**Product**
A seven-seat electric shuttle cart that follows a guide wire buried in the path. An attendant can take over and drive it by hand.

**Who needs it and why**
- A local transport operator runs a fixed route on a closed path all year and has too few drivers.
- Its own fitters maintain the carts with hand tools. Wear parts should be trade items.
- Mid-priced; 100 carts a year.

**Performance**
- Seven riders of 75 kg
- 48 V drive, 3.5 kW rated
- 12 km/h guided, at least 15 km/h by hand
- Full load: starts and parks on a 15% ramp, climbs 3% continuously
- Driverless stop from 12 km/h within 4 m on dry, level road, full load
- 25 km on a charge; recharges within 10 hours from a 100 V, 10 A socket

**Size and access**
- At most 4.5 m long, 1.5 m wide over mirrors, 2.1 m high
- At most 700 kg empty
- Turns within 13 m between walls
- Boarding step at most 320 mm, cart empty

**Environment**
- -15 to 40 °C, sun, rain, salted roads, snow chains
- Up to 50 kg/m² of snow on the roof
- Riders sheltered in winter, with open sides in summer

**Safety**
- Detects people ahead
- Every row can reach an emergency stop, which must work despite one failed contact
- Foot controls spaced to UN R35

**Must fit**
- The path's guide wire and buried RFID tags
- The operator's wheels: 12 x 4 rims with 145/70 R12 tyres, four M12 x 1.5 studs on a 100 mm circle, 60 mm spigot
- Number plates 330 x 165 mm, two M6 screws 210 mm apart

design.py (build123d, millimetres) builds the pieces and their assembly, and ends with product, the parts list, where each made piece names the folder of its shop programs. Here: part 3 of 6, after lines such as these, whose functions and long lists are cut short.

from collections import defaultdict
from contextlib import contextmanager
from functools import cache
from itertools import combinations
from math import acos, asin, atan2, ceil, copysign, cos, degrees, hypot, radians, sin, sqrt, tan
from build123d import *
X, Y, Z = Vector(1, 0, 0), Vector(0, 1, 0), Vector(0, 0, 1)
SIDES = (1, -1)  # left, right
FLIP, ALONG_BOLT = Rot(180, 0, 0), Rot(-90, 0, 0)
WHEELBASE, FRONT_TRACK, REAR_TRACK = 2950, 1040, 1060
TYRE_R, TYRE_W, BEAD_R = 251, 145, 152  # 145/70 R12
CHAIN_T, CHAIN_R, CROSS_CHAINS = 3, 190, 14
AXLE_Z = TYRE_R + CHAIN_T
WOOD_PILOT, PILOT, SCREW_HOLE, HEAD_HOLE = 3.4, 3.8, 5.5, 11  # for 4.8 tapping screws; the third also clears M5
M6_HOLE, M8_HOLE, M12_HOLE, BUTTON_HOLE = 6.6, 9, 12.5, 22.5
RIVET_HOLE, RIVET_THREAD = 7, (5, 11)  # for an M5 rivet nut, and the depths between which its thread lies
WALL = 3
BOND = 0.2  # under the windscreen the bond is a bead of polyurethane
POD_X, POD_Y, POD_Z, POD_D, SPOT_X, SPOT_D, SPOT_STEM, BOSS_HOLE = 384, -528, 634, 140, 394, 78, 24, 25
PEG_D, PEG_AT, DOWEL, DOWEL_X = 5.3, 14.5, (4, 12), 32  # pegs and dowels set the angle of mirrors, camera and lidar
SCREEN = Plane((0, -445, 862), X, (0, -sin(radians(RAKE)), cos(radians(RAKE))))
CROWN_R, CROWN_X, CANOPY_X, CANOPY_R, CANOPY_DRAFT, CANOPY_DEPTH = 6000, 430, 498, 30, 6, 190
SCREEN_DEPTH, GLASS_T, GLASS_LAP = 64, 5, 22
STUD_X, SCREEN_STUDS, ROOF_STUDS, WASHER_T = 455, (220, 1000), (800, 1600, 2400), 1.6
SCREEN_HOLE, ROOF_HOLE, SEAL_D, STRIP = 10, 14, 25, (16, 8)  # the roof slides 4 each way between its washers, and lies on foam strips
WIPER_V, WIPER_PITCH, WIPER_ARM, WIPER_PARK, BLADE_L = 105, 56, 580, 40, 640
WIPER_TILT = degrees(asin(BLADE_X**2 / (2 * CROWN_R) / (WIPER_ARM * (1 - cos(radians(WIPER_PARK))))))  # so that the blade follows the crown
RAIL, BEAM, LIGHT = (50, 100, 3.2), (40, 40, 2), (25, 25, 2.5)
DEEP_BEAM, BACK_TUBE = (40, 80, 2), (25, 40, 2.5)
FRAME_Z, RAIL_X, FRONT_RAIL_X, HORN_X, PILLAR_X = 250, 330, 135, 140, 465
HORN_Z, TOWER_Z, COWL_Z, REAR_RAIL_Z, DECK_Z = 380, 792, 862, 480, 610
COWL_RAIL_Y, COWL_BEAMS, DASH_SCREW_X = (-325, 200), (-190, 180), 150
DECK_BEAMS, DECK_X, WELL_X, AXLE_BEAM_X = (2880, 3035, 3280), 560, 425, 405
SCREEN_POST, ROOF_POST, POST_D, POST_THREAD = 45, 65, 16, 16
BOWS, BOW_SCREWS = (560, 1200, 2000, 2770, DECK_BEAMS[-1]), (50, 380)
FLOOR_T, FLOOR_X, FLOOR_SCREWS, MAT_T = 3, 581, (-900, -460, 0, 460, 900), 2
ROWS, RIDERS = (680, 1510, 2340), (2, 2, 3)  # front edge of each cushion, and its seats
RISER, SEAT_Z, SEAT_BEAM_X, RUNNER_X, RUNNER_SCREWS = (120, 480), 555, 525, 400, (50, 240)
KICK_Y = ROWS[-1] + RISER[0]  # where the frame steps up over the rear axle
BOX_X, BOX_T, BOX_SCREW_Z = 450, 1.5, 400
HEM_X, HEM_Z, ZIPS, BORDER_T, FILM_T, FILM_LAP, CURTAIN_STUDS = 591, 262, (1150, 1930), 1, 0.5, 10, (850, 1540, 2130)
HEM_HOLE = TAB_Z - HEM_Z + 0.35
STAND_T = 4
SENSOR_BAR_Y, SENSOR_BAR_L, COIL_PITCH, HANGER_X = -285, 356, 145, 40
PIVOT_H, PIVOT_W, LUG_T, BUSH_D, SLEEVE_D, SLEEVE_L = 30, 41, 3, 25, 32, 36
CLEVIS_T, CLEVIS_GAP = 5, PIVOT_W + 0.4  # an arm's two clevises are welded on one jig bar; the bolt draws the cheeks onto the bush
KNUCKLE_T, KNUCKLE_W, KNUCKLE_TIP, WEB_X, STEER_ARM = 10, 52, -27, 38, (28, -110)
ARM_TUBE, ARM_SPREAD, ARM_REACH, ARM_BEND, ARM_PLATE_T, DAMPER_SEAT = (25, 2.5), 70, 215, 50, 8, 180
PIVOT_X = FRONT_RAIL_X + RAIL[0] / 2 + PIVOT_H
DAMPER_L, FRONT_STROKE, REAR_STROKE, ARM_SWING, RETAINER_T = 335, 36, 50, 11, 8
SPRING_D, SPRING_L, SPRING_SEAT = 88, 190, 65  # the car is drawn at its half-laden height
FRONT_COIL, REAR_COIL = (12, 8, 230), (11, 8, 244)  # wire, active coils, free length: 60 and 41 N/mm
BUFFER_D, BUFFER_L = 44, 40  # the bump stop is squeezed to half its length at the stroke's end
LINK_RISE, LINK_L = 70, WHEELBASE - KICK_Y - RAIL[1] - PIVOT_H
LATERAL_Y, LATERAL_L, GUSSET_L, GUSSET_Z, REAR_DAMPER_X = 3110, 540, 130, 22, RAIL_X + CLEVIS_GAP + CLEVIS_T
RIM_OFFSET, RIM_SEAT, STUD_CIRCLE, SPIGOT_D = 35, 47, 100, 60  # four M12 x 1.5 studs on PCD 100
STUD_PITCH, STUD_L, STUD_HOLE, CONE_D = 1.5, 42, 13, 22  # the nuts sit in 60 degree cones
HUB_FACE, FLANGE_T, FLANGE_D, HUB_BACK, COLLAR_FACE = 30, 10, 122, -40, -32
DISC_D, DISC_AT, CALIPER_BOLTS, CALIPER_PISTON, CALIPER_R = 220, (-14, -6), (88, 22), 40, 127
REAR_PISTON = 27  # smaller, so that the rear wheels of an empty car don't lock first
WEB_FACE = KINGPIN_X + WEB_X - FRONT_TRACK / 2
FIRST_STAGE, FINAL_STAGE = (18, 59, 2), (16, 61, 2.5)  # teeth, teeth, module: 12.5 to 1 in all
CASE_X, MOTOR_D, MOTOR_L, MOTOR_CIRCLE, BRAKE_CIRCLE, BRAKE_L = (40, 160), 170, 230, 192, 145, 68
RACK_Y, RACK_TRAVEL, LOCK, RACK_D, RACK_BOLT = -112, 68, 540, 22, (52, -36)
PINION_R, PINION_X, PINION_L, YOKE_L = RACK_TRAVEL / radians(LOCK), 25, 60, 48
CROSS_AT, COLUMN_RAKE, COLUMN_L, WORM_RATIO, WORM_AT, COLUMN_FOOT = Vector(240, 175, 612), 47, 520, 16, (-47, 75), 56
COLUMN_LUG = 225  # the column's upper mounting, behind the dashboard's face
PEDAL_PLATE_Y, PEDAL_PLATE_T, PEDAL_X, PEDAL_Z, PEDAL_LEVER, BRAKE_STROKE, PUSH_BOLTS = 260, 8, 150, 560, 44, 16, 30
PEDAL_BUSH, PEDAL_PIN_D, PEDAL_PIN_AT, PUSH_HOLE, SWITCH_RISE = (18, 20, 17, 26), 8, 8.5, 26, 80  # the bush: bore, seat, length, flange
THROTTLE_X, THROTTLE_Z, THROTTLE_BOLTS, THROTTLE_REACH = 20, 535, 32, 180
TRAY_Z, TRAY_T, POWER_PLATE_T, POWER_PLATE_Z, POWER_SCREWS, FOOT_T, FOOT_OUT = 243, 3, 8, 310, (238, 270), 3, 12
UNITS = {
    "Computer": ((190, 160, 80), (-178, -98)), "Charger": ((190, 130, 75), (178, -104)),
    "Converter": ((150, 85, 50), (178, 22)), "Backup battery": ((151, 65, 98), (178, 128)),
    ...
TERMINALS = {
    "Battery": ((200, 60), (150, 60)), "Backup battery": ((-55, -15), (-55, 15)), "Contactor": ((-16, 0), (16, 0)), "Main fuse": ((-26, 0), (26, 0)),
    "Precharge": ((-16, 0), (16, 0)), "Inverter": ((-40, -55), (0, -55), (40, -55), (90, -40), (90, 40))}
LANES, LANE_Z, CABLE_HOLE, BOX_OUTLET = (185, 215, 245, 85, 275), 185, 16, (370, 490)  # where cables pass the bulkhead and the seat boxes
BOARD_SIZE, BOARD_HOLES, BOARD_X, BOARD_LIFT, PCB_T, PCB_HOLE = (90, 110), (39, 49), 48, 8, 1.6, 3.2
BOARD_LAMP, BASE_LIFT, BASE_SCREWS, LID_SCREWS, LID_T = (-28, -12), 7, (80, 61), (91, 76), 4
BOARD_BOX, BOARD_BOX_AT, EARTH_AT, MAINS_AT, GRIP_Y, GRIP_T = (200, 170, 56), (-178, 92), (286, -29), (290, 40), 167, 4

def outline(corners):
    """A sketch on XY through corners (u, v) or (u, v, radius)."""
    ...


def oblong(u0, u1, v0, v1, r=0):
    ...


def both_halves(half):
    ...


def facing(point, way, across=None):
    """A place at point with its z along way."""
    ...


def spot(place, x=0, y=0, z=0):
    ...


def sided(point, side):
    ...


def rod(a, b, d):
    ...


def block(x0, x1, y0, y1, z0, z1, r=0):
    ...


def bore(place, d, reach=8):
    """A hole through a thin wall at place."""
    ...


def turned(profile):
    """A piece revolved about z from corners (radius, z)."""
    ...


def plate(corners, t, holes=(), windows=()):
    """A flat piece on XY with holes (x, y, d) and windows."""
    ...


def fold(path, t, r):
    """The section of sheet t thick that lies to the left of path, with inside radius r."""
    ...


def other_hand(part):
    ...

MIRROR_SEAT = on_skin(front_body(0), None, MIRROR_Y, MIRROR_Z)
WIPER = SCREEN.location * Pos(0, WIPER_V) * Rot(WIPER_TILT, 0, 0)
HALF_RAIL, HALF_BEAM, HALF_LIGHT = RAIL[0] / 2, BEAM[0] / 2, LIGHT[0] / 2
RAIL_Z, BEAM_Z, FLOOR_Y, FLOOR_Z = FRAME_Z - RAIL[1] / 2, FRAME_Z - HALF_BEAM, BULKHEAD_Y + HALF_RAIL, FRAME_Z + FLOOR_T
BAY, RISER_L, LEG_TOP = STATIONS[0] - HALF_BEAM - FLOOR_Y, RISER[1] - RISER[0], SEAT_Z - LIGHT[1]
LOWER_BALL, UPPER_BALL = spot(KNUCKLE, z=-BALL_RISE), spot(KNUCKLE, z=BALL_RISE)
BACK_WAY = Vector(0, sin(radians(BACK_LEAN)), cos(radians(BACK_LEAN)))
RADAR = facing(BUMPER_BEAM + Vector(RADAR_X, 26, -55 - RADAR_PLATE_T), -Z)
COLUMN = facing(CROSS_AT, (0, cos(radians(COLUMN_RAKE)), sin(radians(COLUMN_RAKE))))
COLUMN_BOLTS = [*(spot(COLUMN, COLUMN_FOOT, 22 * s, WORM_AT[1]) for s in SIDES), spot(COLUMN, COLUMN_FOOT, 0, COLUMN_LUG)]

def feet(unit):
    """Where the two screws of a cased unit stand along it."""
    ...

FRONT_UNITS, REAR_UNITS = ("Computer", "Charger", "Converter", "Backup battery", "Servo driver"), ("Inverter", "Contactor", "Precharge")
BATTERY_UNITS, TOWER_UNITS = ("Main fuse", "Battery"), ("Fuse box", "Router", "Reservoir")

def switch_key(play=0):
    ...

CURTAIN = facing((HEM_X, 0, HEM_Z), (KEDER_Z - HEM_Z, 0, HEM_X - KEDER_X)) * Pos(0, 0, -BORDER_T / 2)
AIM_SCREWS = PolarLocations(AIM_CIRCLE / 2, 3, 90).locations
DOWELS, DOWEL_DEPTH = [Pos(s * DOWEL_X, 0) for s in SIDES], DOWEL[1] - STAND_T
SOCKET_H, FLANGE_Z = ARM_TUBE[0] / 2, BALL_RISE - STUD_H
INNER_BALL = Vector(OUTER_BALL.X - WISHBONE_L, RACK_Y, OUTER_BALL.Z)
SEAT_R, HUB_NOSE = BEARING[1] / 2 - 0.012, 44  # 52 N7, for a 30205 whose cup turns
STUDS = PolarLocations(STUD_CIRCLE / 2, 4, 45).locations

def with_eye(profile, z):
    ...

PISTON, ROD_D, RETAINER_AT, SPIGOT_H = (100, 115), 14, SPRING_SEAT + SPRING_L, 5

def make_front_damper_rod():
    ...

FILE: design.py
def make_rear_damper_rod():
    return make_front_damper_rod()


def make_damper_eye():
    foot = RETAINER_AT + RETAINER_T - DAMPER_L
    return with_eye([(6, foot), (11, foot), (11, -10), (0, -10), (0, foot + 17), (6, foot + 17)], 0)


RETAINER = [(M12_HOLE / 2, -SPIGOT_H), (SPRING_D / 2 - 13.5, -SPIGOT_H), (SPRING_D / 2 - 12.5, 1 - SPIGOT_H), (SPRING_D / 2 - 12.5, 0), (SPRING_D / 2, 0), (SPRING_D / 2, 4),
            (16, RETAINER_T), (M12_HOLE / 2, RETAINER_T)]


def make_spring_retainer():
    return turned(RETAINER)


def coil(wire):
    return turned(oblong(SPRING_D / 2 - wire, SPRING_D / 2, 0, SPRING_L))


def make_road_spring():
    return coil(REAR_COIL[0])


def make_front_spring():
    return coil(FRONT_COIL[0])


def make_bump_stop():
    r, grip = BUFFER_D / 2, ROD_D / 2 - 0.1
    return turned([(grip, 0), (r, 0), (r, -14, 3), (r - 4, -19, 2), (r - 1, -25, 3), (r - 7, -BUFFER_L, 3), (grip, -BUFFER_L)])


# ======== Wheels and brakes: z points outward
def nut_cone(tip):
    """The 60 degree seat of a wheel nut, down to that diameter."""
    depth = (CONE_D - tip) / 2 / tan(radians(30))
    return turned([(0, -depth), (tip / 2, -depth), (CONE_D / 2, 0), (0, 0)])


def make_rim():
    barrel = [(166, -61), (166, -56), (BEAD_R, -52), (BEAD_R, -24), (138, -12), (138, 18), (BEAD_R, 30), (BEAD_R, 52), (166, 56), (166, 62, 2), (147, 58), (143, 46)]
    face = [(110, 54, 80), (68, RIM_SEAT), (36, RIM_SEAT), (33, 62, 4), (0, 63), (0, 60), (SPIGOT_D / 2 + 0.05, 59), (SPIGOT_D / 2 + 0.05, RIM_OFFSET), (70, RIM_OFFSET), (110, 42), (140, 32)]
    with BuildPart() as rim:
        add(turned(barrel + face + [(134, 20), (134, -14), (148, -26), (148, -56)]))
        with BuildSketch(Plane.XY.offset(25)):
            with PolarLocations(0, 5):
                add(outline([(80, 0, 14), (122, -52, 7), (137, 0, 60), (122, 52, 7)]))
            with PolarLocations(108, 5, 36):
                SlotOverall(44, 12)
            with Locations(*STUDS):
                Circle(STUD_HOLE / 2)
        extrude(amount=40, mode=Mode.SUBTRACT)
        add([stud * Pos(0, 0, RIM_SEAT) * nut_cone(STUD_HOLE - 1) for stud in STUDS], mode=Mode.SUBTRACT)
    return rim.part


BEAD_GRIP = 3.1
SHOULDER = [(BEAD_R - BEAD_GRIP, 52), (166, 56), (172, 64, 8), (205, TYRE_W / 2 + 2, 70), (TYRE_R - 6, 66, 22), (TYRE_R, 36)]


def make_tyre():
    half = SHOULDER + [(r, z + dz) for z in (33, 11) for r, dz in ((TYRE_R, 2.5), (TYRE_R - 6, 2), (TYRE_R - 6, -2), (TYRE_R, -2.5))]
    inside = [(BEAD_R - BEAD_GRIP, 42), (175, 56), (205, 66, 40), (TYRE_R - 13, 58, 18)]
    return turned(half + [(c[0], -c[1], *c[2:]) for c in half[::-1] + inside] + inside[::-1])


def make_snow_chain():
    """A cable on each sidewall, and cross chains in a zigzag over the tread; their links are drawn as bands."""
    bands = [[(CHAIN_R - 3, 68.8 + t), (205, TYRE_W / 2 + 2 + t, 70 + t), (TYRE_R - 6 + t, 66 + t, 22 + t), (TYRE_R + t, 36)] for t in (0, CHAIN_T)]
    inner, outer = (half + [(c[0], -c[1], *c[2:]) for c in half[::-1]] for half in bands)
    with BuildPart() as chain:
        for k in range(CROSS_CHAINS):
            add(Rot(0, 0, (k + 0.5) * 360 / CROSS_CHAINS) * Rot(SIDES[k % 2] * 27, 0, 0) * block(CHAIN_R - 20, TYRE_R + 5, -2.5, 2.5, -95, 95))
        Cylinder(CHAIN_R + 3, 2 * TYRE_W)
        add(turned(inner + outer[::-1]), mode=Mode.INTERSECT)
    return chain.part


def make_chain_tensioner():
    """A rubber ring, stretched to five hooks round the chain's outer cable."""
    arm = fold([(88, 73.4), (CHAIN_R + 3, 73.4), (CHAIN_R + 3, 69.6), (CHAIN_R - 4, 68.5)], 1.5, 0.2)
    with BuildPart() as spider:
        add(turned(oblong(84, 92, 70, 76, 2.5)))
        for at in PolarLocations(0, 5, 9).locations:
            extrude(at * (Plane.XZ * arm), amount=3, both=True)
    return spider.part


DISC_RADII, HAT_T = (SPIGOT_D / 2 + 0.05, FLANGE_D / 2 + 1, DISC_D / 2), 4


def make_brake_disc():
    (back, front), (hole, hat, rim) = DISC_AT, DISC_RADII
    with BuildPart() as disc:
        add(turned([(hole, HUB_FACE), (hat, HUB_FACE), (hat, back), (rim, back), (rim, front), (hat + HAT_T, front), (hat + HAT_T, RIM_OFFSET - 2), (hat + HAT_T - 2, RIM_OFFSET), (hole, RIM_OFFSET)]))
        with Locations(*STUDS):
            Hole(STUD_HOLE / 2)
    return disc.part


def sliding_caliper(d):
    """Both sizes press at the same radius."""
    (reach, rise), piston = CALIPER_BOLTS, (DISC_D - CALIPER_PISTON) / 2
    with BuildPart() as caliper:
        add(block(piston - CALIPER_PISTON / 2 - 1, CALIPER_R + 10, -34, 34, WEB_FACE, 10, 10))
        Cylinder(CALIPER_R, TYRE_W, mode=Mode.INTERSECT)
        add(rod((piston, 0, 10), (piston, 0, 22), d))
        add(rod(Z * (DISC_AT[0] - 0.3), Z * (DISC_AT[1] + 0.3), DISC_D + 4), mode=Mode.SUBTRACT)
        add([bore(Pos(reach, s * rise, WEB_FACE), 8, 16) for s in SIDES], mode=Mode.SUBTRACT)
    return caliper.part


def make_caliper():
    return sliding_caliper(CALIPER_PISTON)


def make_rear_caliper():
    return sliding_caliper(REAR_PISTON)


# ======== Rear axle, about its middle
def pitch_radii(stage):
    return stage[0] * stage[2] / 2, stage[1] * stage[2] / 2


LAY_AT = Vector(0, -cos(radians(34)), sin(radians(34))) * sum(pitch_radii(FINAL_STAGE))
INPUT_AT = LAY_AT + Vector(0, -cos(radians(44)), sin(radians(44))) * sum(pitch_radii(FIRST_STAGE))
AXLE = Vector(0, WHEELBASE, AXLE_Z)
MOTOR = facing(INPUT_AT + X * CASE_X[0], -X)
MOTOR_BOLTS, BRAKE_BOLTS = PolarLocations(MOTOR_CIRCLE / 2, 6, 15).locations, PolarLocations(BRAKE_CIRCLE / 2, 3).locations
REAR_HUBS = [facing(X * s * REAR_TRACK / 2, X * s, -Y) for s in SIDES]
# Each pivot is a place whose y runs along the bolt, and whose z points out of its clevis
LINK_PIVOTS = [facing((s * RAIL_X, WHEELBASE - LINK_L, AXLE_Z + t * LINK_RISE), Y, Z * -s) for t in SIDES for s in SIDES]
LATERAL_PIVOT = facing((RAIL_X - HALF_BEAM - PIVOT_H, LATERAL_Y, AXLE_Z), -X, Z)
REAR_DAMPERS = [facing((s * REAR_DAMPER_X, DECK_BEAMS[1], DECK_Z - DEEP_BEAM[1] - PIVOT_H - DAMPER_L), Z, -Y) for s in SIDES]


def along_x(at, x0, x1, d):
    return rod(at + X * x0, at + X * x1, d)


def make_axle_housing():
    end, half, centre = REAR_TRACK / 2 + WEB_FACE, CLEVIS_GAP / 2, Vector()
    eye, lateral = REAR_DAMPERS[0].position - AXLE, spot(LATERAL_PIVOT, z=LATERAL_L) - AXLE
    rooms = ((centre, 164), (LAY_AT, 128), (INPUT_AT, 60))
    damper_lug = [(-22, -18), (-16, eye.Z - 30, 30), (eye.Y + 18, eye.Z - 30, 16), (eye.Y + 18, eye.Z + 15, 12), (eye.Y - 10, eye.Z + 15, 10), (eye.Y - 20, eye.Z + 7, 10), (32, eye.Z + 7, 10), (28, -8)]
    gusset = [(lateral.X - 36, 0), (lateral.X - 36, lateral.Y - half), (lateral.X + 18, lateral.Y - half), (lateral.X + GUSSET_L, 0)]
    with BuildPart() as housing:
        add([along_x(centre, -end, end, 60), along_x(INPUT_AT, CASE_X[0], CASE_X[0] + 14, MOTOR_CIRCLE + 18)])
        add([along_x(at, *CASE_X, d + 14) for at, d in rooms] + [along_x(at, 96, 108, d + 36) for at, d in rooms])
        for s in SIDES:
            for cheek in (half, -half - CLEVIS_T):
                extrude(Plane.YZ.offset(s * RAIL_X + cheek) * outline(both_halves([(16, -LINK_RISE - 18, 10), (42, 0, 30), (16, LINK_RISE + 18, 10)])), amount=CLEVIS_T)
                extrude(Plane.YZ.offset(s * REAR_DAMPER_X + cheek) * outline(damper_lug), amount=CLEVIS_T)
            add(block(*sorted((s * end, s * (end - KNUCKLE_T))), -102, 0, -33, 33))
            add([bore(facing((s * RAIL_X, 0, t * LINK_RISE), X), M12_HOLE, 30) for t in SIDES] + [bore(facing(sided(eye, s), X), M12_HOLE, 30)], mode=Mode.SUBTRACT)
            add([bore(facing((s * end, -CALIPER_BOLTS[0], t * CALIPER_BOLTS[1]), X), M8_HOLE, 10) for t in SIDES], mode=Mode.SUBTRACT)
        add(block(lateral.X - 36, lateral.X - 26, 20, lateral.Y + half + CLEVIS_T, -GUSSET_Z, GUSSET_Z))
        add([block(lateral.X - 30, lateral.X + 18, lateral.Y + y, lateral.Y + y + CLEVIS_T, -GUSSET_Z, GUSSET_Z) for y in (half, -half - CLEVIS_T)])
        add([Pos(0, 0, z) * plate(gusset, CLEVIS_T) for z in (GUSSET_Z, -GUSSET_Z - CLEVIS_T)])  # two gussets box the lateral rod's bracket in
        add(bore(facing(lateral, Y), M12_HOLE, 30), mode=Mode.SUBTRACT)
        add([along_x(at, CASE_X[0] + 16, CASE_X[1] - 7, d) for at, d in rooms], mode=Mode.SUBTRACT)
        add([along_x(centre, -end, end, 25.1), along_x(LAY_AT, CASE_X[0] + 6, CASE_X[1] - 2, 20.1), along_x(INPUT_AT, CASE_X[0], CASE_X[1] - 2, 20.1)], mode=Mode.SUBTRACT)
        add([bore(MOTOR, 110, 3), *(bore(MOTOR * at, 6, 14) for at in MOTOR_BOLTS)], mode=Mode.SUBTRACT)
    return housing.part


def spline(z0, z1, across):
    """A splined shaft end or bore, drawn as a hexagon."""
    r = across / sqrt(3)
    return Solid.extrude(Pos(0, 0, z0) * outline((r * cos(radians(a)), r * sin(radians(a))) for a in range(0, 360, 60)), Z * (z1 - z0))


def stepped(*steps):
    """A shaft along z from (z, diameter) steps; the last gives its end."""
    return turned([(0, steps[0][0]), *(p for (z0, d), (z1, _) in zip(steps, steps[1:]) for p in ((d / 2, z0), (d / 2, z1))), (0, steps[-1][0])])


def make_input_gear():  # the gears of the bought axle are drawn at their pitch circles
    with BuildPart() as gear:
        add(stepped((CASE_X[0] + 4, 20), (CASE_X[0] + 16.2, 2 * pitch_radii(FIRST_STAGE)[0] - 0.4), (76, 20), (CASE_X[1] - 2.2, 0)))
        add(spline(CASE_X[0] - 20, CASE_X[0] + 4, 16))
    return gear.part


def make_lay_gear():
    return stepped((CASE_X[0] + 6.2, 20), (58, 2 * pitch_radii(FIRST_STAGE)[1]), (76, 2 * pitch_radii(FINAL_STAGE)[0] - 0.4), (106, 20), (CASE_X[1] - 2.2, 0))


def make_differential():
    with BuildPart() as case:
        add(stepped((CASE_X[0] + 16.2, 50), (80, 2 * pitch_radii(FINAL_STAGE)[1]), (104, 96), (142, 50), (CASE_X[1] - 7.2, 0)))
        Hole(12.55)
    return case.part


def half_shaft(length):
    with BuildPart() as shaft:
        add(stepped((-length, 25), (WEB_FACE + 0.2, 50), (HUB_FACE - FLANGE_T, FLANGE_D), (HUB_FACE, SPIGOT_D), (HUB_NOSE, 0)))
        add(spline(HUB_NOSE, 56, 24))
        with Locations(*STUDS):
            Hole(M12_HOLE / 2)
    return shaft.part


def make_left_half_shaft():
    return half_shaft(REAR_TRACK / 2 - 122)


def make_right_half_shaft():
    return half_shaft(REAR_TRACK / 2 + 121.6)


MOTOR_STUDS = [Vector(-MOTOR_D / 2 - 14, 0, z) for z in (110, 150, 190)]


def make_motor_stator():
    r = MOTOR_D / 2
    with BuildPart() as stator:
        add(turned([(15.05, -3), (55, -3), (55, 0), (r + 20, 0), (r + 20, 10), (r, 10), (r, MOTOR_L, 6), (15.05, MOTOR_L), (15.05, MOTOR_L - 20), (50.5, MOTOR_L - 20), (50.5, 25), (15.05, 25)]))
        add([rod(stud, stud + X * 20, 14) for stud in MOTOR_STUDS])
        add([bore(at, M6_HOLE, 10) for at in MOTOR_BOLTS] + [bore(Pos(0, 0, MOTOR_L) * at, 8, 16) for at in BRAKE_BOLTS], mode=Mode.SUBTRACT)
    return stator.part


def make_motor_rotor():
    with BuildPart() as rotor:
        add([stepped((-2, 30), (25.2, 100), (MOTOR_L - 20.2, 30), (MOTOR_L + 4, 0)), spline(MOTOR_L + 4, MOTOR_L + 24, 22)])
        add(spline(-2, 22, 16), mode=Mode.SUBTRACT)
    return rotor.part


def make_holding_brake():
    with BuildPart() as magnet:
        add(turned([(18, 0), (82.5, 0), (82.5, BRAKE_L, 3), (0, BRAKE_L), (0, 28), (18, 28), (18, 20.2), (64, 20.2), (64, 11.8), (18, 11.8)]))
        add([bore(at, M8_HOLE, BRAKE_L) for at in BRAKE_BOLTS], mode=Mode.SUBTRACT)
    return magnet.part


def make_holding_disc():
    with BuildPart() as disc:
        add(rod(Z * 12, Z * 20, 124))
        add(spline(12, 20, 22), mode=Mode.SUBTRACT)
    return disc.part


RACK = Vector(0, RACK_Y, INNER_BALL.Z)
RACK_END, RACK_FOOT = INNER_BALL.X - SOCKET_H, FRAME_Z + ARM_PLATE_T - RACK.Z
MESH = RACK_D / 2 + PINION_R + 0.3
COLUMN_WAY = Plane(COLUMN).z_dir  # the pinion lies parallel to the column, so that the two universal joints even each other out
PINION_AT = RACK + X * PINION_X + COLUMN_WAY.cross(X) * MESH
LOWER_CROSS = PINION_AT + COLUMN_WAY * (PINION_L + YOKE_L)
SHAFT_WAY, SHAFT_L = (CROSS_AT - LOWER_CROSS).normalized(), (CROSS_AT - LOWER_CROSS).length
UPPER_PIN = SHAFT_WAY.cross(COLUMN_WAY).normalized()
LOWER_PIN = SHAFT_WAY.cross(UPPER_PIN)
PINION, YOKE = facing(PINION_AT, COLUMN_WAY, UPPER_PIN), facing(CROSS_AT, COLUMN_WAY, UPPER_PIN)


def make_rack_housing():
    pinion, (x, y) = Pos(-RACK) * PINION, RACK_BOLT
    folds = [(24 if k % 2 else 20.5, 75 + 6 * k) for k in range(16)]
    half = [(RACK_D / 2 + 0.05, RACK_END - RACK_TRAVEL - 60), (19, RACK_END - RACK_TRAVEL - 60), (19, folds[-1][1]), *folds[::-1], (18, 70)]
    with BuildPart() as housing:
        add(facing((0, 0, 0), X) * turned(half + [(r, -z) for r, z in reversed(half)]))
        add(rod(spot(pinion, z=-13), spot(pinion, z=55), 26))
        for s in SIDES:
            add([block(s * x - 12, s * x + 12, y - 11, 12, RACK_FOOT, RACK_FOOT + 10, 4), block(s * x - 12, s * x + 12, -12, 12, RACK_FOOT, -5, 4)])
        add([along_x(Vector(), -80, 80, RACK_D + 0.1), pinion * stepped((-10.2, 2 * PINION_R + 1), (25.2, 14.1), (56, 0))], mode=Mode.SUBTRACT)
        add([bore(Pos(s * x, y, RACK_FOOT), M8_HOLE, 10) for s in SIDES], mode=Mode.SUBTRACT)
    return housing.part


def make_rack():
    with BuildPart() as rack:
        add(stepped((-RACK_END, 28), (60 - RACK_END, RACK_D), (RACK_END - 60, 28), (RACK_END, 0)))
        add([bore(Pos(0, 0, s * RACK_END), 12, 28) for s in SIDES], mode=Mode.SUBTRACT)
    return rack.part


def make_pinion():
    with BuildPart() as pinion:
        add([stepped((-10, 2 * PINION_R), (25, 14), (55.2, 20), (PINION_L, 0)), spline(PINION_L, PINION_L + 25, 12)])
    return pinion.part


def yoke(length):
    """One half of a universal joint: a fork about x, and its shaft along +z."""
    with BuildPart() as fork:
        extrude(Plane.YZ * outline(both_halves([(9, -9, 8), (9, 12), (11, 20), (11, 28)])), amount=20, both=True)
        add(rod(Z * 28, Z * length, 20))
        add([block(-14, 14, -12, 12, -12, 20), along_x(Vector(), -21, 21, 10.1)], mode=Mode.SUBTRACT)
    return fork.part


def make_steering_shaft():  # the sliding spline in its middle is drawn as a collar
    with BuildPart() as shaft:
        add([yoke(SHAFT_L / 2), Pos(0, 0, SHAFT_L) * FLIP * yoke(SHAFT_L / 2), bore(Pos(0, 0, SHAFT_L / 2), 25, 40)])
    return shaft.part


def make_column_yoke():  # without the pinch bolt on its spline
    with BuildPart() as fork:
        add(yoke(YOKE_L))
        add(spline(YOKE_L - 25, YOKE_L, 12), mode=Mode.SUBTRACT)
    return fork.part


def make_joint_cross():
    with BuildPart() as cross:
        add([block(-13.9, 13.9, -6, 6, -6, 6), block(-6, 6, -13.9, 13.9, -6, 6), rod(X * -20, X * 20, 10), rod(Y * -20, Y * 20, 10)])
    return cross.part


WORM = Vector(0, *WORM_AT)


def make_column_housing():
    with BuildPart() as housing:
        add([stepped((50, 100), (100, 42), (COLUMN_L - 10, 0)), along_x(WORM, -60, 35, 34), along_x(WORM, -180, -60, 76), block(30, COLUMN_FOOT, -33, 33, 60, 90)])
        add(block(12, COLUMN_FOOT, -15, 15, COLUMN_LUG - 15, COLUMN_LUG + 15))
        add([stepped((49, 20.1), (62.8, 80), (87.2, 20.1), (COLUMN_L, 0)), along_x(WORM, -70, 28.2, 18.1), along_x(WORM, -170.2, -69.8, 47)], mode=Mode.SUBTRACT)
        add([bore(COLUMN.inverse() * facing(p, X), 8, 17) for p in COLUMN_BOLTS], mode=Mode.SUBTRACT)
    return housing.part


def make_column_shaft():
    with BuildPart() as shaft:
        add([stepped((YOKE_L, 20), (63, 75.4), (87, 20), (COLUMN_L, 12), (COLUMN_L + 36, 0)), COLUMN.inverse() * YOKE * spline(YOKE_L - 24, YOKE_L, 12), spline(COLUMN_L, COLUMN_L + 17, 14)])
    return shaft.part


def make_steering_rotor():
    return stepped((-170, 46), (-70, 18), (28, 0))


def make_steering_wheel():
    with BuildPart() as wheel:
        add(turned(oblong(151, 179, 33, 63, 13)))
        add(turned([(0, 0), (34, 0), (46, 18, 4), (0, 18)]))
        add([Rot(0, 0, a) * rod((30, 0, 11), (163, 0, 47), 19) for a in (90, 200, 340)])
        add(spline(0, 18, 14), mode=Mode.SUBTRACT)
    return wheel.part


# ======== Pedals
PEDAL_PIVOT = facing((PEDAL_X, PEDAL_PLATE_Y + PEDAL_PLATE_T + PIVOT_H, PEDAL_Z), Y, Z)
PEDAL_TIP, PEDAL_EDGE = 185, 10
PUSH_REACH = PEDAL_PLATE_T + PIVOT_H - PEDAL_EDGE  # from the cylinders' flanges to the pedal's edge
PIN_REACH, PUSH_BALL, FORK_W = PEDAL_PLATE_T + PIVOT_H + PEDAL_PIN_AT, 26, 16  # from the flange to the push rod's pin, and to its ball
PEDAL_HUB_L, SPINDLE = CLEVIS_GAP - 2.4, (12.2, PEDAL_BUSH[0] - 0.06)  # the spindle: bore, diameter


def make_brake_pedal():
    """Its round nose sits in the push rod's fork, pinned; the eye swings evenly about the cylinder's axis."""
    top, eye, nose = SWITCH_RISE + 10, 0.4 - PEDAL_LEVER, PEDAL_PIN_AT - FORK_W
    edge = [(-PEDAL_EDGE, top, 3), (-PEDAL_EDGE, 30, 6), (-23, 12, 12), (-23, -12, 12), (nose, -28, 6), (nose, eye - FORK_W * tan(radians(26)), FORK_W), (PEDAL_TIP - 10, -PEDAL_TIP - 10),
            (PEDAL_TIP, -PEDAL_TIP - 10), (PEDAL_TIP, -PEDAL_TIP + 14), (34, -38, 20), (25, 14, 20), (4, top, 3)]
    return plate(edge, PEDAL_PLATE_T, [(0, 0, SLEEVE_D + 0.4), (PEDAL_PIN_AT, eye, M8_HOLE)])


def make_pedal_hub():  # faced after welding to suit its spindle
    return turned(oblong(PEDAL_BUSH[1] / 2, SLEEVE_D / 2, -PEDAL_HUB_L / 2, PEDAL_HUB_L / 2))


def make_pedal_bush():  # wrapped bush ISO 3547, drawn at its size before pressing
    hole, seat, length, flange = PEDAL_BUSH
    return turned([(hole / 2, 1 - length), (seat / 2 - 0.3, 1 - length), (seat / 2 + 0.025, 2 - length), (seat / 2 + 0.025, 0), (flange / 2, 0), (flange / 2, 1), (hole / 2, 1)])


def make_pedal_spindle():
    """The bolt clamps it between the cheeks, and the pedal's two bushes turn on it."""
    return turned(oblong(SPINDLE[0] / 2, SPINDLE[1] / 2, -CLEVIS_GAP / 2, CLEVIS_GAP / 2))


def make_pedal_pin():  # shoulder screw ISO 7379
    with BuildPart() as pin:
        add(stepped((-FORK_W - 11, 6), (-FORK_W, PEDAL_PIN_D), (0, 13), (5.5, 0)))
        add(spline(2.2, 5.5, 4), mode=Mode.SUBTRACT)
    return pin.part


def make_pedal_pad():
    return plate(oblong(-45, 45, -30, 30, 10), LUG_T)


def flanged(mouth, *body):
    """A cylinder along +z that is bolted to the pedal plate."""
    with BuildPart() as case:
        add(plate(oblong(-PUSH_BOLTS - 10, PUSH_BOLTS + 10, -18, 18, 9), 10, [(s * PUSH_BOLTS, 0, M8_HOLE) for s in SIDES]))
        add(list(body))
        add(stepped(*mouth, (15, 19.1), (100, 0)), mode=Mode.SUBTRACT)
    return case.part


MASTER_INLET = Vector(-60, 24, 70)


def make_master_cylinder():
    return flanged([(0, 21), (13, 14)], rod(Z * 10, Z * 108, 32), rod(Z * MASTER_INLET.Z, MASTER_INLET - Y * 24, 14), rod(MASTER_INLET - Y * 34, MASTER_INLET, 18))


def make_master_piston():
    with BuildPart() as piston:
        add(turned([(6, 15), (9.5, 15), (9.5, 40), (0, 40), (0, PUSH_BALL), (4.5, PUSH_BALL)]))
        with Locations(Z * PUSH_BALL):
            Sphere(6.04, mode=Mode.SUBTRACT)
    return piston.part

def make_push_rod():
    """With its fork head DIN 71752 and jam nut, by which the free play is set; its ball is captive in the piston."""
    half = FORK_W / 2
    with BuildPart() as push:
        add([block(-half, half, -half, half, -PIN_REACH - 10, 20 - PIN_REACH), stepped((20 - PIN_REACH, 14), (32 - PIN_REACH, 8), (PUSH_BALL, 0)), spline(32 - PIN_REACH, 36 - PIN_REACH, 13)])
        with Locations(Z * PUSH_BALL):
            Sphere(6)
        add([pedal_slot(FORK_W - PIN_REACH), bore(facing(Z * -PIN_REACH, X), PEDAL_PIN_D + 0.04, FORK_W)], mode=Mode.SUBTRACT)
    return push.part


def pedal_slot(throat):
    return block(-PEDAL_PLATE_T / 2 - 0.3, PEDAL_PLATE_T / 2 + 0.3, -FORK_W, FORK_W, throat - 50, throat)


def make_master_spring():
    return turned(oblong(6.5, 8.5, 40, 100))


def make_brake_actuator():
    return flanged([(0, 10.1)], rod(Z * 10, Z * 70, 36), rod(Z * 70, Z * 150, 52))


def make_actuator_rod():
    """It pushes with a roller, in a fork that straddles the pedal over all its travel and leaves the driver free to brake."""
    with BuildPart() as push:
        add([stepped((16 - PUSH_REACH, 10), (15 + BRAKE_STROKE, 19), (100, 0)), block(-FORK_W / 2, FORK_W / 2, -7, 7, -PUSH_REACH - 26, 16 - PUSH_REACH)])
        add(pedal_slot(11 - PUSH_REACH), mode=Mode.SUBTRACT)
        add(bore(facing(Z * (5 - PUSH_REACH), X), 10, FORK_W / 2))
    return push.part


def make_brake_switch():
    return stemmed(rod((0, 0, 0), Z * 18, 17), length=PUSH_REACH - 1.5)


def make_throttle_base():
    with BuildPart() as base:
        add([plate(oblong(-22, 22, -THROTTLE_BOLTS - 10, THROTTLE_BOLTS + 10, 6), 6, [(0, s * THROTTLE_BOLTS, M6_HOLE) for s in SIDES]), block(-22, 22, -18, 18, 6, 48, 4)])
        add([block(-23, 23, -6.1, 6.1, 12, 49), bore(facing(Z * PIVOT_H, Y), 10.1, 14)], mode=Mode.SUBTRACT)
    return base.part


def make_throttle_pedal():
    with BuildPart() as pedal:
        extrude(Plane.XZ * outline([(16, PIVOT_H, 9), (0, PIVOT_H - 16, 9), (-175, THROTTLE_REACH), (-155, THROTTLE_REACH)]), amount=6, both=True)
        add([bore(facing(Z * PIVOT_H, Y), 10, 13.8), block(-215, -115, -22, 22, THROTTLE_REACH, THROTTLE_REACH + 6, 8)])
    return pedal.part


# ======== Wiper: z is the spindles' axis, and the arms are drawn along +y
ARM_LIFT = 22


def make_wiper_motor():
    beam = WIPER.inverse() * Pos(0, COWL_BEAMS[0], COWL_Z + HALF_BEAM + WALL)
    with BuildPart() as motor:
        add([block(-50, 60, -25, 35, -75, -35, 12), rod((-50, 5, -55), (-140, 5, -55), 52)] + [rod((s * WIPER_PITCH / 2, 0, -35), (s * WIPER_PITCH / 2, 0, 8), 18) for s in SIDES])
        add([beam * block(-DASH_SCREW_X - 12, DASH_SCREW_X + 12, -15, 15, 0, FOOT_T, 5), beam * block(-35, 45, -125, 0, 0, FOOT_T)])
        add([bore(beam * Pos(s * DASH_SCREW_X, 0), SCREW_HOLE) for s in SIDES], mode=Mode.SUBTRACT)
        add([Pos(s * WIPER_PITCH / 2, 0) * stepped((-60.2, 36.4), (-47.8, 10.1), (9, 0)) for s in SIDES], mode=Mode.SUBTRACT)
    return motor.part


def make_wiper_spindle():
    with BuildPart() as spindle:
        add([stepped((-60, 36), (-48, 10), (ARM_LIFT - 8, 0)), spline(ARM_LIFT - 8, ARM_LIFT + 2, 8)])
    return spindle.part


def make_wiper_arm():
    with BuildPart() as arm:
        add([rod(Z * -8, Z * 6, 22), block(-6, 6, 0, 200, -3, 5, 2), block(-4, 4, 190, WIPER_ARM, -1, 4), rod((0, WIPER_ARM, -2), (0, WIPER_ARM, 5), 16)])
        add(Pos(0, WIPER_ARM) * stepped((-8.4, 10), (-6.4, 6), (-2, 0)))
        add(spline(-8, 2, 8), mode=Mode.SUBTRACT)
    return arm.part


BLADE = WIPER * Rot(0, 0, WIPER_PARK) * Pos(0, WIPER_ARM, ARM_LIFT) * Rot(0, 0, -WIPER_PARK)


def make_wiper_blade():
    head = SCREEN.to_local_coords(BLADE.position)
    lip = sqrt((CROWN_R + BOND + GLASS_T) ** 2 - head.X**2) - CROWN_R - head.Z + 0.4
    with BuildPart() as blade:
        add(Pos(0, 0, -6.2) * plate(oblong(-WIPER_PITCH / 2 - 10, WIPER_PITCH / 2 + 10, -10, 10, 8), 4, [(s * WIPER_PITCH / 2, 0, 6.1) for s in SIDES]))
        bow = both_halves([(BLADE_L / 2, lip), (BLADE_L / 2, lip + 12), (140, lip + 24), (12, lip + 30), (6, -4)])
        extrude(Rot(-WIPER_TILT, 0, 0) * (Plane.YZ * outline(bow)), amount=4, both=True)
    return blade.part


# ======== Bought lamps, sensors and switches: z points out of the panel that their threaded stem goes through
STEM_L = 14


def stemmed(*body, d=12, length=STEM_L):
    with BuildPart() as unit:
        add([*body, rod((0, 0, 0), Z * -length, d)])
    return unit.part


def peg(length):
    return rod((0, PEG_AT, 0), (0, PEG_AT, -length), PEG_D)


def lamp(d, h):
    return turned([(0, 0), (d / 2, 0), (d / 2, h - 4, 2), (d / 2 - 6, h - 4), (d / 2 - 7, h - 8), (d / 4, h, d / 2), (0, h)])


def make_headlamp():
    with BuildPart() as unit:
        add(stemmed(lamp(72, 33), d=10))
        add([bore(at, 6, 14) for at in AIM_SCREWS], mode=Mode.SUBTRACT)
    return unit.part


def make_spot_lamp():
    return stemmed(lamp(SPOT_D, 20), length=SPOT_STEM)


def make_indicator():
    return stemmed(block(-35, 35, -16, 16, 0, 14, 12))


def make_side_marker():
    return stemmed(block(-30, 30, -14, 14, 0, 10, 9))


def make_side_reflector():
    return plate(oblong(-35, 35, -15, 15, 12), 6)


TAIL_LAMP = oblong(-70, 70, -35, 35, 20)


def make_lamp_gasket():
    return plate(TAIL_LAMP, MAT_T, [(0, 0, M12_HOLE)])


def make_tail_lamp():
    return stemmed(plate(TAIL_LAMP, 21))


def make_sonar():
    return stemmed(turned([(0, 0), (19, 0), (19, 16, 3), (12, 16), (12, 13), (0, 13)]))


def make_front_camera():
    return stemmed(block(-18, 18, -15, 15, 0, 62, 4), rod(Z * 62, Z * 88, 24), Rot(0, 0, -90) * peg(STAND_T - 0.5))


def make_guide_coil():
    return stemmed(turned([(0, 0), (20, 0), (20, 16, 3), (0, 16)]))


def make_aerial():
    return stemmed(turned([(0, 0), (14, 0), (12, 14), (5, 22), (4, 124, 3), (0, 124)]))


def make_position_antenna():
    return stemmed(turned([(0, 0), (40, 0), (38, 13, 8), (0, 14)]))


def make_stop_button():
    return stemmed(turned([(0, 0), (15, 0), (15, 10), (10, 10), (10, 20), (20, 20), (20, 32, 7), (0, 33)]), d=22, length=40)


def make_key_switch():
    return stemmed(rod((0, 0, 0), Z * 12, 30), block(-11, 11, -1.5, 1.5, 12, 36), switch_key(0.15), d=22, length=40)


def make_selector():
    return stemmed(rod((0, 0, 0), Z * 12, 30), block(-4, 4, -15, 15, 12, 27, 3), switch_key(0.15), d=22, length=40)


def make_column_switch():
    with BuildPart() as switch:
        add([block(-42, 42, -34, 34, 0, 50, 14), *(rod((s * 30, 0, 25), (s * 165, 0, 55), 14) for s in SIDES)])
        Hole(21)
    return switch.part


def make_hooter():
    return stemmed(turned([(0, 0), (22, 0), (24, 14), (36, 16), (36, 24, 3), (12, 28), (0, 28)]))


def make_plate_lamp():
    return stemmed(block(-28, 28, -14, 14, 0, 24, 8))


def make_charge_inlet():
    return stemmed(turned([(0, 0), (21, 0), (21, 14, 3), (0, 14)]), d=22, length=40)


def grommet(wall):
    r = CABLE_HOLE / 2
    return turned([(r - 2.5, 2), (r + 3, 2), (r + 3, 0), (r, 0), (r, -wall), (r + 1, -wall), (r - 0.5, -wall - 2.5), (r - 2.5, -wall - 2.5)])


def make_grommet():
    return grommet(RAIL[2])


def make_thin_grommet():
    return grommet(BOX_T)


def make_button_nut():
    with BuildPart() as nut:
        add(spline(0, 6, 27))
        Hole(11)
    return nut.part


def make_display():
    return stemmed(block(-100, 100, -62, 62, 0, 20, 8))


MIRROR_HEAD = Vector(612, 168, 975)


@cache
def make_left_mirror():
    local = MIRROR_SEAT.inverse()
    elbow, head = Z * 22, local * facing(MIRROR_HEAD, Y)
    with BuildPart() as shell:
        extrude(outline([(-56, -82, 18), (52, -82, 18), (58, 82, 18), (-56, 82, 18)]), amount=-40)
        fillet(shell.edges().group_by(Axis.Z)[0], 14)
        add(block(-49, 46, -75, 75, -4, 0, 12), mode=Mode.SUBTRACT)
    return stemmed(turned([(0, 0), (20, 0), (17, 32, 8), (0, 32)]), rod(elbow, spot(head, -30, 62, -20), 15), head * shell.part, peg(WALL + LUG_T - 0.5))


def make_right_mirror():
    return other_hand(make_left_mirror())


def make_lidar():
    with BuildPart() as lidar:
        add(turned([(3, 0), (51.5, 0), (51.5, 18), (50, 18), (50, 56), (51.5, 56), (51.5, 72, 5), (0, 72), (0, 14), (3, 14)]))
        add([bore(at, DOWEL[0] + 0.05, 5.5) for at in DOWELS], mode=Mode.SUBTRACT)
    return lidar.part


def make_cabin_camera():
    with BuildPart() as camera:
        add(plate(oblong(-65, 65, -12, 12, 4), FOOT_T, [(s * BOW_SCREWS[0], 0, SCREW_HOLE) for s in SIDES]))
        extrude(Plane.YZ * outline([(-10, FOOT_T), (10, FOOT_T), (-65, 150), (-85, 150)]), amount=15, both=True)
        add([block(-150, 30, -115, -60, 145, 190, 10)] + [rod((x, -90, 190), (x, -90, 200), 28) for x in (-125, 5)])
    return camera.part


# ======== Bought cased units
def cased(unit, fins=0):
    """A case on a foot for two screws, with cooling fins and terminal studs on top."""
    (length, w, h), hole = UNITS[unit][0], SCREW_HOLE if unit in (*TOWER_UNITS, "Tag antenna") else M6_HOLE
    half = feet(unit)[0] + 9
    with BuildPart() as case:
        add([plate(oblong(-half, half, -w / 2, w / 2, 5), FOOT_T, [(x, 0, hole) for x in feet(unit)]), block(-length / 2, length / 2, -w / 2, w / 2, FOOT_T, h, 6)])
        if fins:
            with Locations(Z * h), GridLocations(0, w / (fins + 1), 1, fins):
                Box(length, w / (fins + 1) / 2, 20, mode=Mode.SUBTRACT)
        for x, y in TERMINALS.get(unit, ()):
            add(rod((x, y, h), (x, y, h + 10), 14))
    return case.part


def make_battery():
    return cased("Battery")


def make_backup_battery():
    return cased("Backup battery")


def make_computer():
    return cased("Computer", fins=11)


def make_charger():
    return cased("Charger", fins=9)


def make_converter():
    return cased("Converter", fins=6)


def make_servo_driver():
    return cased("Servo driver", fins=9)


def make_inverter():
    return cased("Inverter")


def make_contactor():
    return cased("Contactor")


def make_main_fuse():
    return cased("Main fuse")


def make_precharge():
    return cased("Precharge")


def make_reservoir():
    _, h, depth = UNITS["Reservoir"][0]
    with BuildPart() as tank:
        add([cased("Reservoir"), rod((0, -h / 2, depth / 2), (0, -h / 2 - 22, depth / 2), 40)])
    return tank.part


def make_tag_antenna():
    return cased("Tag antenna")


def make_fuse_box():
    return cased("Fuse box")


def make_router():
    return cased("Router")


def make_radar():
    return cased("Radar")


# ======== Standard parts. Screws in tapped holes and plain nuts, but for the wheel nuts, go on with thread-locker
def hex_bolt(d, length):
    across, h = {6: (10, 4), 8: (13, 5.3), 12: (18, 7.5)}[d]
    with BuildPart() as bolt:
        add([spline(0, h, across), rod((0, 0, 0), Z * -length, d)])
    return bolt.part


def round_screw(d, length, head, h, point=0):
    tip = [(0.5, -length), (d / 2, point - length)] if point else [(d / 2, -length)]
    with BuildPart() as screw:
        add(turned([(0, -length), *tip, (d / 2, 0), (head / 2, 0), (head / 2, 0.4 * h), (0.3 * head, h), (0, h)]))
        add(spline(0.4 * h, h, 0.6 * d), mode=Mode.SUBTRACT)
    return screw.part


def hex_nut(d, across, h, collar=0):
    with BuildPart() as nut:
        add(spline(0, h, across))
        if collar:
            add(rod(Z * h, Z * collar, 0.9 * across))
        Hole(d / 2)
    return nut.part


def make_pivot_bolt():
    return hex_bolt(12, 70)


def make_wheel_stud():  # its knurl is drawn as a plain shoulder
    return stepped((-STUD_L, 12), (1 - FLANGE_T, M12_HOLE + 0.09), (0, 18), (4, 0))


def make_bolt_m8():
    return hex_bolt(8, 20)


def make_brake_bolt():
    return hex_bolt(8, 80)


def make_bolt_m6():
    return hex_bolt(6, 20)


def make_unit_screw():
    return hex_bolt(6, 12)


def make_lidar_screw():
    return hex_bolt(6, 60)


def make_roof_screw():
    return round_screw(6, 16, 10.5, 3.3)


def make_canopy_screw():
    return round_screw(6, 20, 10.5, 3.3)


def make_panel_screw():
    return round_screw(5, 10, 9.5, 2.75)


def make_board_screw():
    return round_screw(3, 6, 5.6, 2.4)


def make_short_tapping_screw():
    return round_screw(4.8, 13, 9.1, 4, 3.8)


def make_tapping_screw():
    return round_screw(4.8, 22, 9.1, 4, 3.8)


def make_seat_screw():
    return round_screw(4.8, 36, 9.1, 4, 3.8)


def make_frame_screw():
    return round_screw(5, 16, 9.5, 3.7)


def make_plate_screw():
    return round_screw(5, 20, 9.5, 3.7)


def make_nose_screw():
    with BuildPart() as screw:
        add(stepped((-80, 5), (0, 8.5), (5, 0)))
        add(spline(2.5, 5, 4), mode=Mode.SUBTRACT)
    return screw.part


def make_rivet_nut():  # without its thin head and its bulge behind the wall
    start, end = RIVET_THREAD
    return turned([(2.75, 0), (RIVET_HOLE / 2, 0), (RIVET_HOLE / 2, -end), (2.5, -end), (2.5, -start), (2.75, -start)])


def make_lock_nut():
    return hex_nut(12, 18, 10.8, 14.4)


def make_wheel_nut():
    with BuildPart() as nut:
        add([nut_cone(STUD_HOLE + 1), rod((0, 0, 0), Z * 2, CONE_D), spline(2, 12, 19)])
        Hole(6)
    return nut.part


def make_thin_nut():
    return hex_nut(12, 18, 6)


def make_hub_nut():
    return hex_nut(16, 24, 14.8, 19.6)


def make_nut_m6():
    return hex_nut(6, 10, 5.2, 7)


def make_weld_nut():  # without its pilot and weld pips
    return hex_nut(6, 11, 5)


def make_earth_lug():
    with BuildPart() as lug:
        add([plate(oblong(-12, 6, -6, 6, 5), 1, [(0, 0, 6.4)]), rod((-9, 0, 2.5), (-18, 0, 2.5), 4.6)])
    return lug.part


def make_earth_stud():  # it is capped while the frame is coated, so that its flange and thread stay bare
    return stepped((0, 14), (2, 6), (16, 0))


def make_toothed_washer():  # pressed flat
    return turned(oblong(3.2, 5.5, 0, 0.7))


def make_curtain_stud():  # its cap pulls off by hand from either side; drawn as one with the base
    return turned([(0, -7), (2.5, -7), (2.5, 0), (7.5, 0), (7.5, 2.5, 1.5), (0, 2.7)])


def make_roof_washer():
    return turned(oblong(3.2, 9, 0, WASHER_T))


def make_large_washer():
    return turned(oblong(3.2, SEAL_D / 2, 0, WASHER_T))


def make_roof_seal():
    return turned(oblong(3, SEAL_D / 2, 0, MAT_T))


def tube_plug(section, head):  # its ribs are drawn as a plain shank
    w, h, wall = section
    with BuildPart() as plug:
        with BuildSketch():
            RectangleRounded(w, h, 1.5 * wall)
        extrude(amount=head, taper=15)
        with BuildSketch():
            RectangleRounded(w - 2 * wall + 0.06, h - 2 * wall + 0.06, 0.5 * wall)
        extrude(amount=-13)
    return plug.part


def make_rail_plug():
    return tube_plug(RAIL, 5)


def make_beam_plug():
    return tube_plug(BEAM, 5)


def make_light_plug():
    return tube_plug(LIGHT, 4)


def make_deep_plug():
    return tube_plug(DEEP_BEAM, 5)


def make_back_plug():
    return tube_plug(BACK_TUBE, 4)


def make_standoff():
    return turned(oblong(1.5, 2.1, 0, BOARD_LIFT))


def make_dowel():  # 4 m6
    return turned(oblong(0, DOWEL[0] / 2 + 0.006, 0, DOWEL[1]))


# ======== The assembly line. A path is the way out of a place, given for the car's left and mirrored on its right
PLACES, BODIES = defaultdict(list), defaultdict(list, frame=[])
ORDER, JOINS, WELDMENTS, JOINTS, LOOPS, STOPS, SPRINGS = [], [], [], [], [], [], []
HANDS = {1: "left", -1: "right"}
UP, OUT, BACK = Z * 150, X * 150, Y * 150
DOWN, AHEAD, UNDER_SEAT = -UP, -BACK, (UP, Y * -400)


def listed(vector):
    return [round(v, 5) + 0.0 for v in vector]


def way_of(place, x=0, y=0, z=0):
    return spot(place, x, y, z) - place.position


def twin(place, t):
    """Where a flat piece, t thick, stands as its own mirror image on the car's right."""
    return facing(sided(spot(place, z=t), -1), sided(way_of(place, z=-1), -1), sided(way_of(place, x=1), -1))


def twins(t, *places):
    return [*places, *(twin(place, t) for place in places)]


def each_side(x, ys, z, way):
    return [facing((s * x, y, z), way) for y in ys for s in SIDES]


def across(x, ys, z):
    return [facing((-x, y, z), X) for y in ys]


def slanted(ends):
    """A slanted tube on both sides; where it leans inward, the right one is the left one end for end."""
    a, b = ends
    start, end = (a, b) if abs(a.X - b.X) < 1e-6 else (b, a)
    return [facing(a, b - a), facing(sided(start, -1), sided(end - start, -1))]


def copy_of(name, place, body="frame"):
    PLACES[name].append(place)
    BODIES[body].append(f"{name}-{len(PLACES[name])}")
    return BODIES[body][-1]


def join(kind, copies, others):
    JOINS.extend([copies[k % len(copies)], others[k % len(others)], kind] for k in range(max(len(copies), len(others))))


def step(copies, path):
    ORDER.append({"put": copies, "path": [listed(move) for move in path]})


def put(name, places, *path, body="frame", **joins):
    """Brings copies to their places, along their own z if no path is given."""
    places = places if isinstance(places, list) else [places]
    copies, batches = [copy_of(name, place, body) for place in places], defaultdict(list)
    for copy, place in zip(copies, places):
        moves = [sided(move, -1 if place.position.X < 0 else 1) for move in path] or [way_of(place, z=45)]
        batches[tuple(tuple(listed(move)) for move in moves)].append(copy)
    for moves, batch in batches.items():
        step(batch, moves)
    for kind, others in joins.items():
        join(kind, copies, others)
    return copies


def put_unit(parts, *path):
    """Brings in the parts (name, place, body) of one bought unit."""
    copies = [copy_of(*part) for part in parts]
    step(copies, path)
    return copies


@contextmanager
def aside(name, *path):
    start = len(ORDER)
    yield
    ORDER[start:] = [{"group": name, "steps": ORDER[start:]}]
    step(["@" + name], path)


@contextmanager
def welded():
    start = len(ORDER)
    yield
    WELDMENTS.append([copy for done in ORDER[start:] for copy in done["put"]])


def joint(moves, kind, on, at, axis, span=None, **words):
    JOINTS.append({"name": moves, "type": kind, "on": on, "moves": moves, "at": list(at), "axis": list(axis), **({"range": span} if span else {}), **words})


def loop(a, b, at, axis=None):
    LOOPS.append({"between": [a, b], "at": list(at), **({"axis": list(axis)} if axis else {"type": "ball"})})


def stops(name, span, between):
    STOPS.extend({"joint": name, "at": end, "between": between} for end in span)


def put_stemmed(name, places, grip, nut="Thin nut", path=()):
    copies = put(name, places, *path)
    put(nut, [place * Pos(0, 0, -grip) * FLIP for place in places])
    return copies


@contextmanager
def screwed_to(name, heads, grip, screw="Frame screw"):
    """What is put meanwhile is screwed to rivet nuts in the nearest tubes of that name."""
    tubes = {f"{name}-{k + 1}": place.inverse() for k, place in enumerate(PLACES[name])}
    seats = [head * Pos(0, 0, -grip) for head in heads]
    put("Rivet nut", seats, crimp=[min(tubes, key=lambda copy: (tubes[copy] * seat).position.cross(Z).length) for seat in seats])
    yield
    put(screw, heads)


def put_cased(unit, *path):
    place = UNIT_AT[unit]
    heads = [place * Pos(x, 0, FOOT_T) for x in feet(unit)]
    if unit in TOWER_UNITS:
        with screwed_to("Tower beam", heads, FOOT_T):
            put(unit, place, *path)
    else:
        put(unit, place, *path)
        put("Short tapping screw" if unit == "Tag antenna" else "Unit screw", heads, *path)


def put_clevises(pivots, body="frame"):
    put("Clevis", [pivot * Pos(0, 0, -PIVOT_H) for pivot in pivots], body=body)


def put_bush(pivot, eye, outer, inner):
    shell, _ = put_unit([("Bush shell", pivot * ALONG_BOLT, outer), ("Bush core", pivot * ALONG_BOLT, inner)], way_of(pivot, y=50))
    join("press", [shell], [eye])


def put_pivot_bolts(pivots, body="frame", bolt=(), nut=(), inboard=()):
    """A bolt and a nut for each pivot, with the further moves that take them clear; on an axis across the car, the inboard one has its own."""
    for pivot in pivots:
        for name, turn, travel, onward in (("Pivot bolt", ALONG_BOLT, 74, bolt), ("Lock nut", ALONG_BOLT * FLIP, 24, nut)):
            at = pivot * turn * Pos(0, 0, CLEVIS_GAP / 2 + CLEVIS_T)
            way = way_of(at, z=travel)
            step([copy_of(name, at, body)], [way, *(inboard if way.X * at.position.X < -1 else onward)])


def wishbone_at(side, ball):
    """The place of a wishbone: x outward, z toward the stub axle."""
    return facing((side * PIVOT_X, ball.Y, ball.Z), Z * (AXLE_Z - ball.Z), X * side)


def wishbone_pivots(side, ball):
    return [facing((side * PIVOT_X, ball.Y + t * ARM_SPREAD, ball.Z), X * side, Z * (-side * t)) for t in SIDES]


FRONT_DAMPER_FOOT = spot(wishbone_at(1, UPPER_BALL), DAMPER_SEAT, 0, -SOCKET_H - ARM_PLATE_T - PIVOT_H)
DAMPER_RISE = TOWER_Z - RAIL[1] / 2 - PIVOT_H - FRONT_DAMPER_FOOT.Z
FRONT_DAMPERS = [facing(sided(FRONT_DAMPER_FOOT, s), (-s * sqrt(DAMPER_L**2 - DAMPER_RISE**2), 0, DAMPER_RISE)) for s in SIDES]
SEAT_BEAMS = [(row + RISER[0] + HALF_LIGHT, row + RISER[1] - HALF_LIGHT) for row in ROWS]
BACK_BEAMS = [rear - HALF_LIGHT + BACK_TUBE[1] / 2 for _, rear in SEAT_BEAMS]
BACKS = [facing((0, y, SEAT_Z), X.cross(BACK_WAY)) for y in BACK_BEAMS]
BUTTON_PLATES = [back * Pos(RUNNER_X - HALF_LIGHT - 45, 235, LUG_T - HALF_LIGHT) * FLIP for back in BACKS[:2]]
TRAYS = [Pos(0, row + sum(RISER) / 2, TRAY_Z + TRAY_T) for row in ROWS[:2]]
POWER_PLATE = facing((0, KICK_Y + RAIL[1] + POWER_PLATE_T, POWER_PLATE_Z), Y)
SENSOR_BAR = Pos(0, SENSOR_BAR_Y, FRAME_Z - ROOF_POST + WASHER_T)
BOX, EARTH, POWER_TRAY = TRAYS[0] * Pos(*BOARD_BOX_AT), TRAYS[0] * Pos(*EARTH_AT, 2), POWER_PLATE * Pos(0, 0, BOX_T)
BOARD_BASE = BOX * Pos(0, 0, BASE_LIFT)
HEM_SCREWS = [CURTAIN * Pos(y, HEM_HOLE, BORDER_T) for y in CURTAIN_STUDS]
SHELVES = ((TRAYS[0], FRONT_UNITS), (TRAYS[1], BATTERY_UNITS), (POWER_TRAY, REAR_UNITS), (facing((0, UPPER_BALL.Y + HALF_RAIL, TOWER_Z), Y), TOWER_UNITS))
UNIT_AT = {unit: shelf * Pos(*UNITS[unit][1]) for shelf, units in SHELVES for unit in units}
UNIT_AT.update({"Radar": RADAR, "Tag antenna": facing((0, FLOOR_Y + BAY / 2, FRAME_Z - BEAM[1]), -Z, Y)})


def damper_head(damper):
    return facing(spot(damper, z=DAMPER_L), -Z, -X)
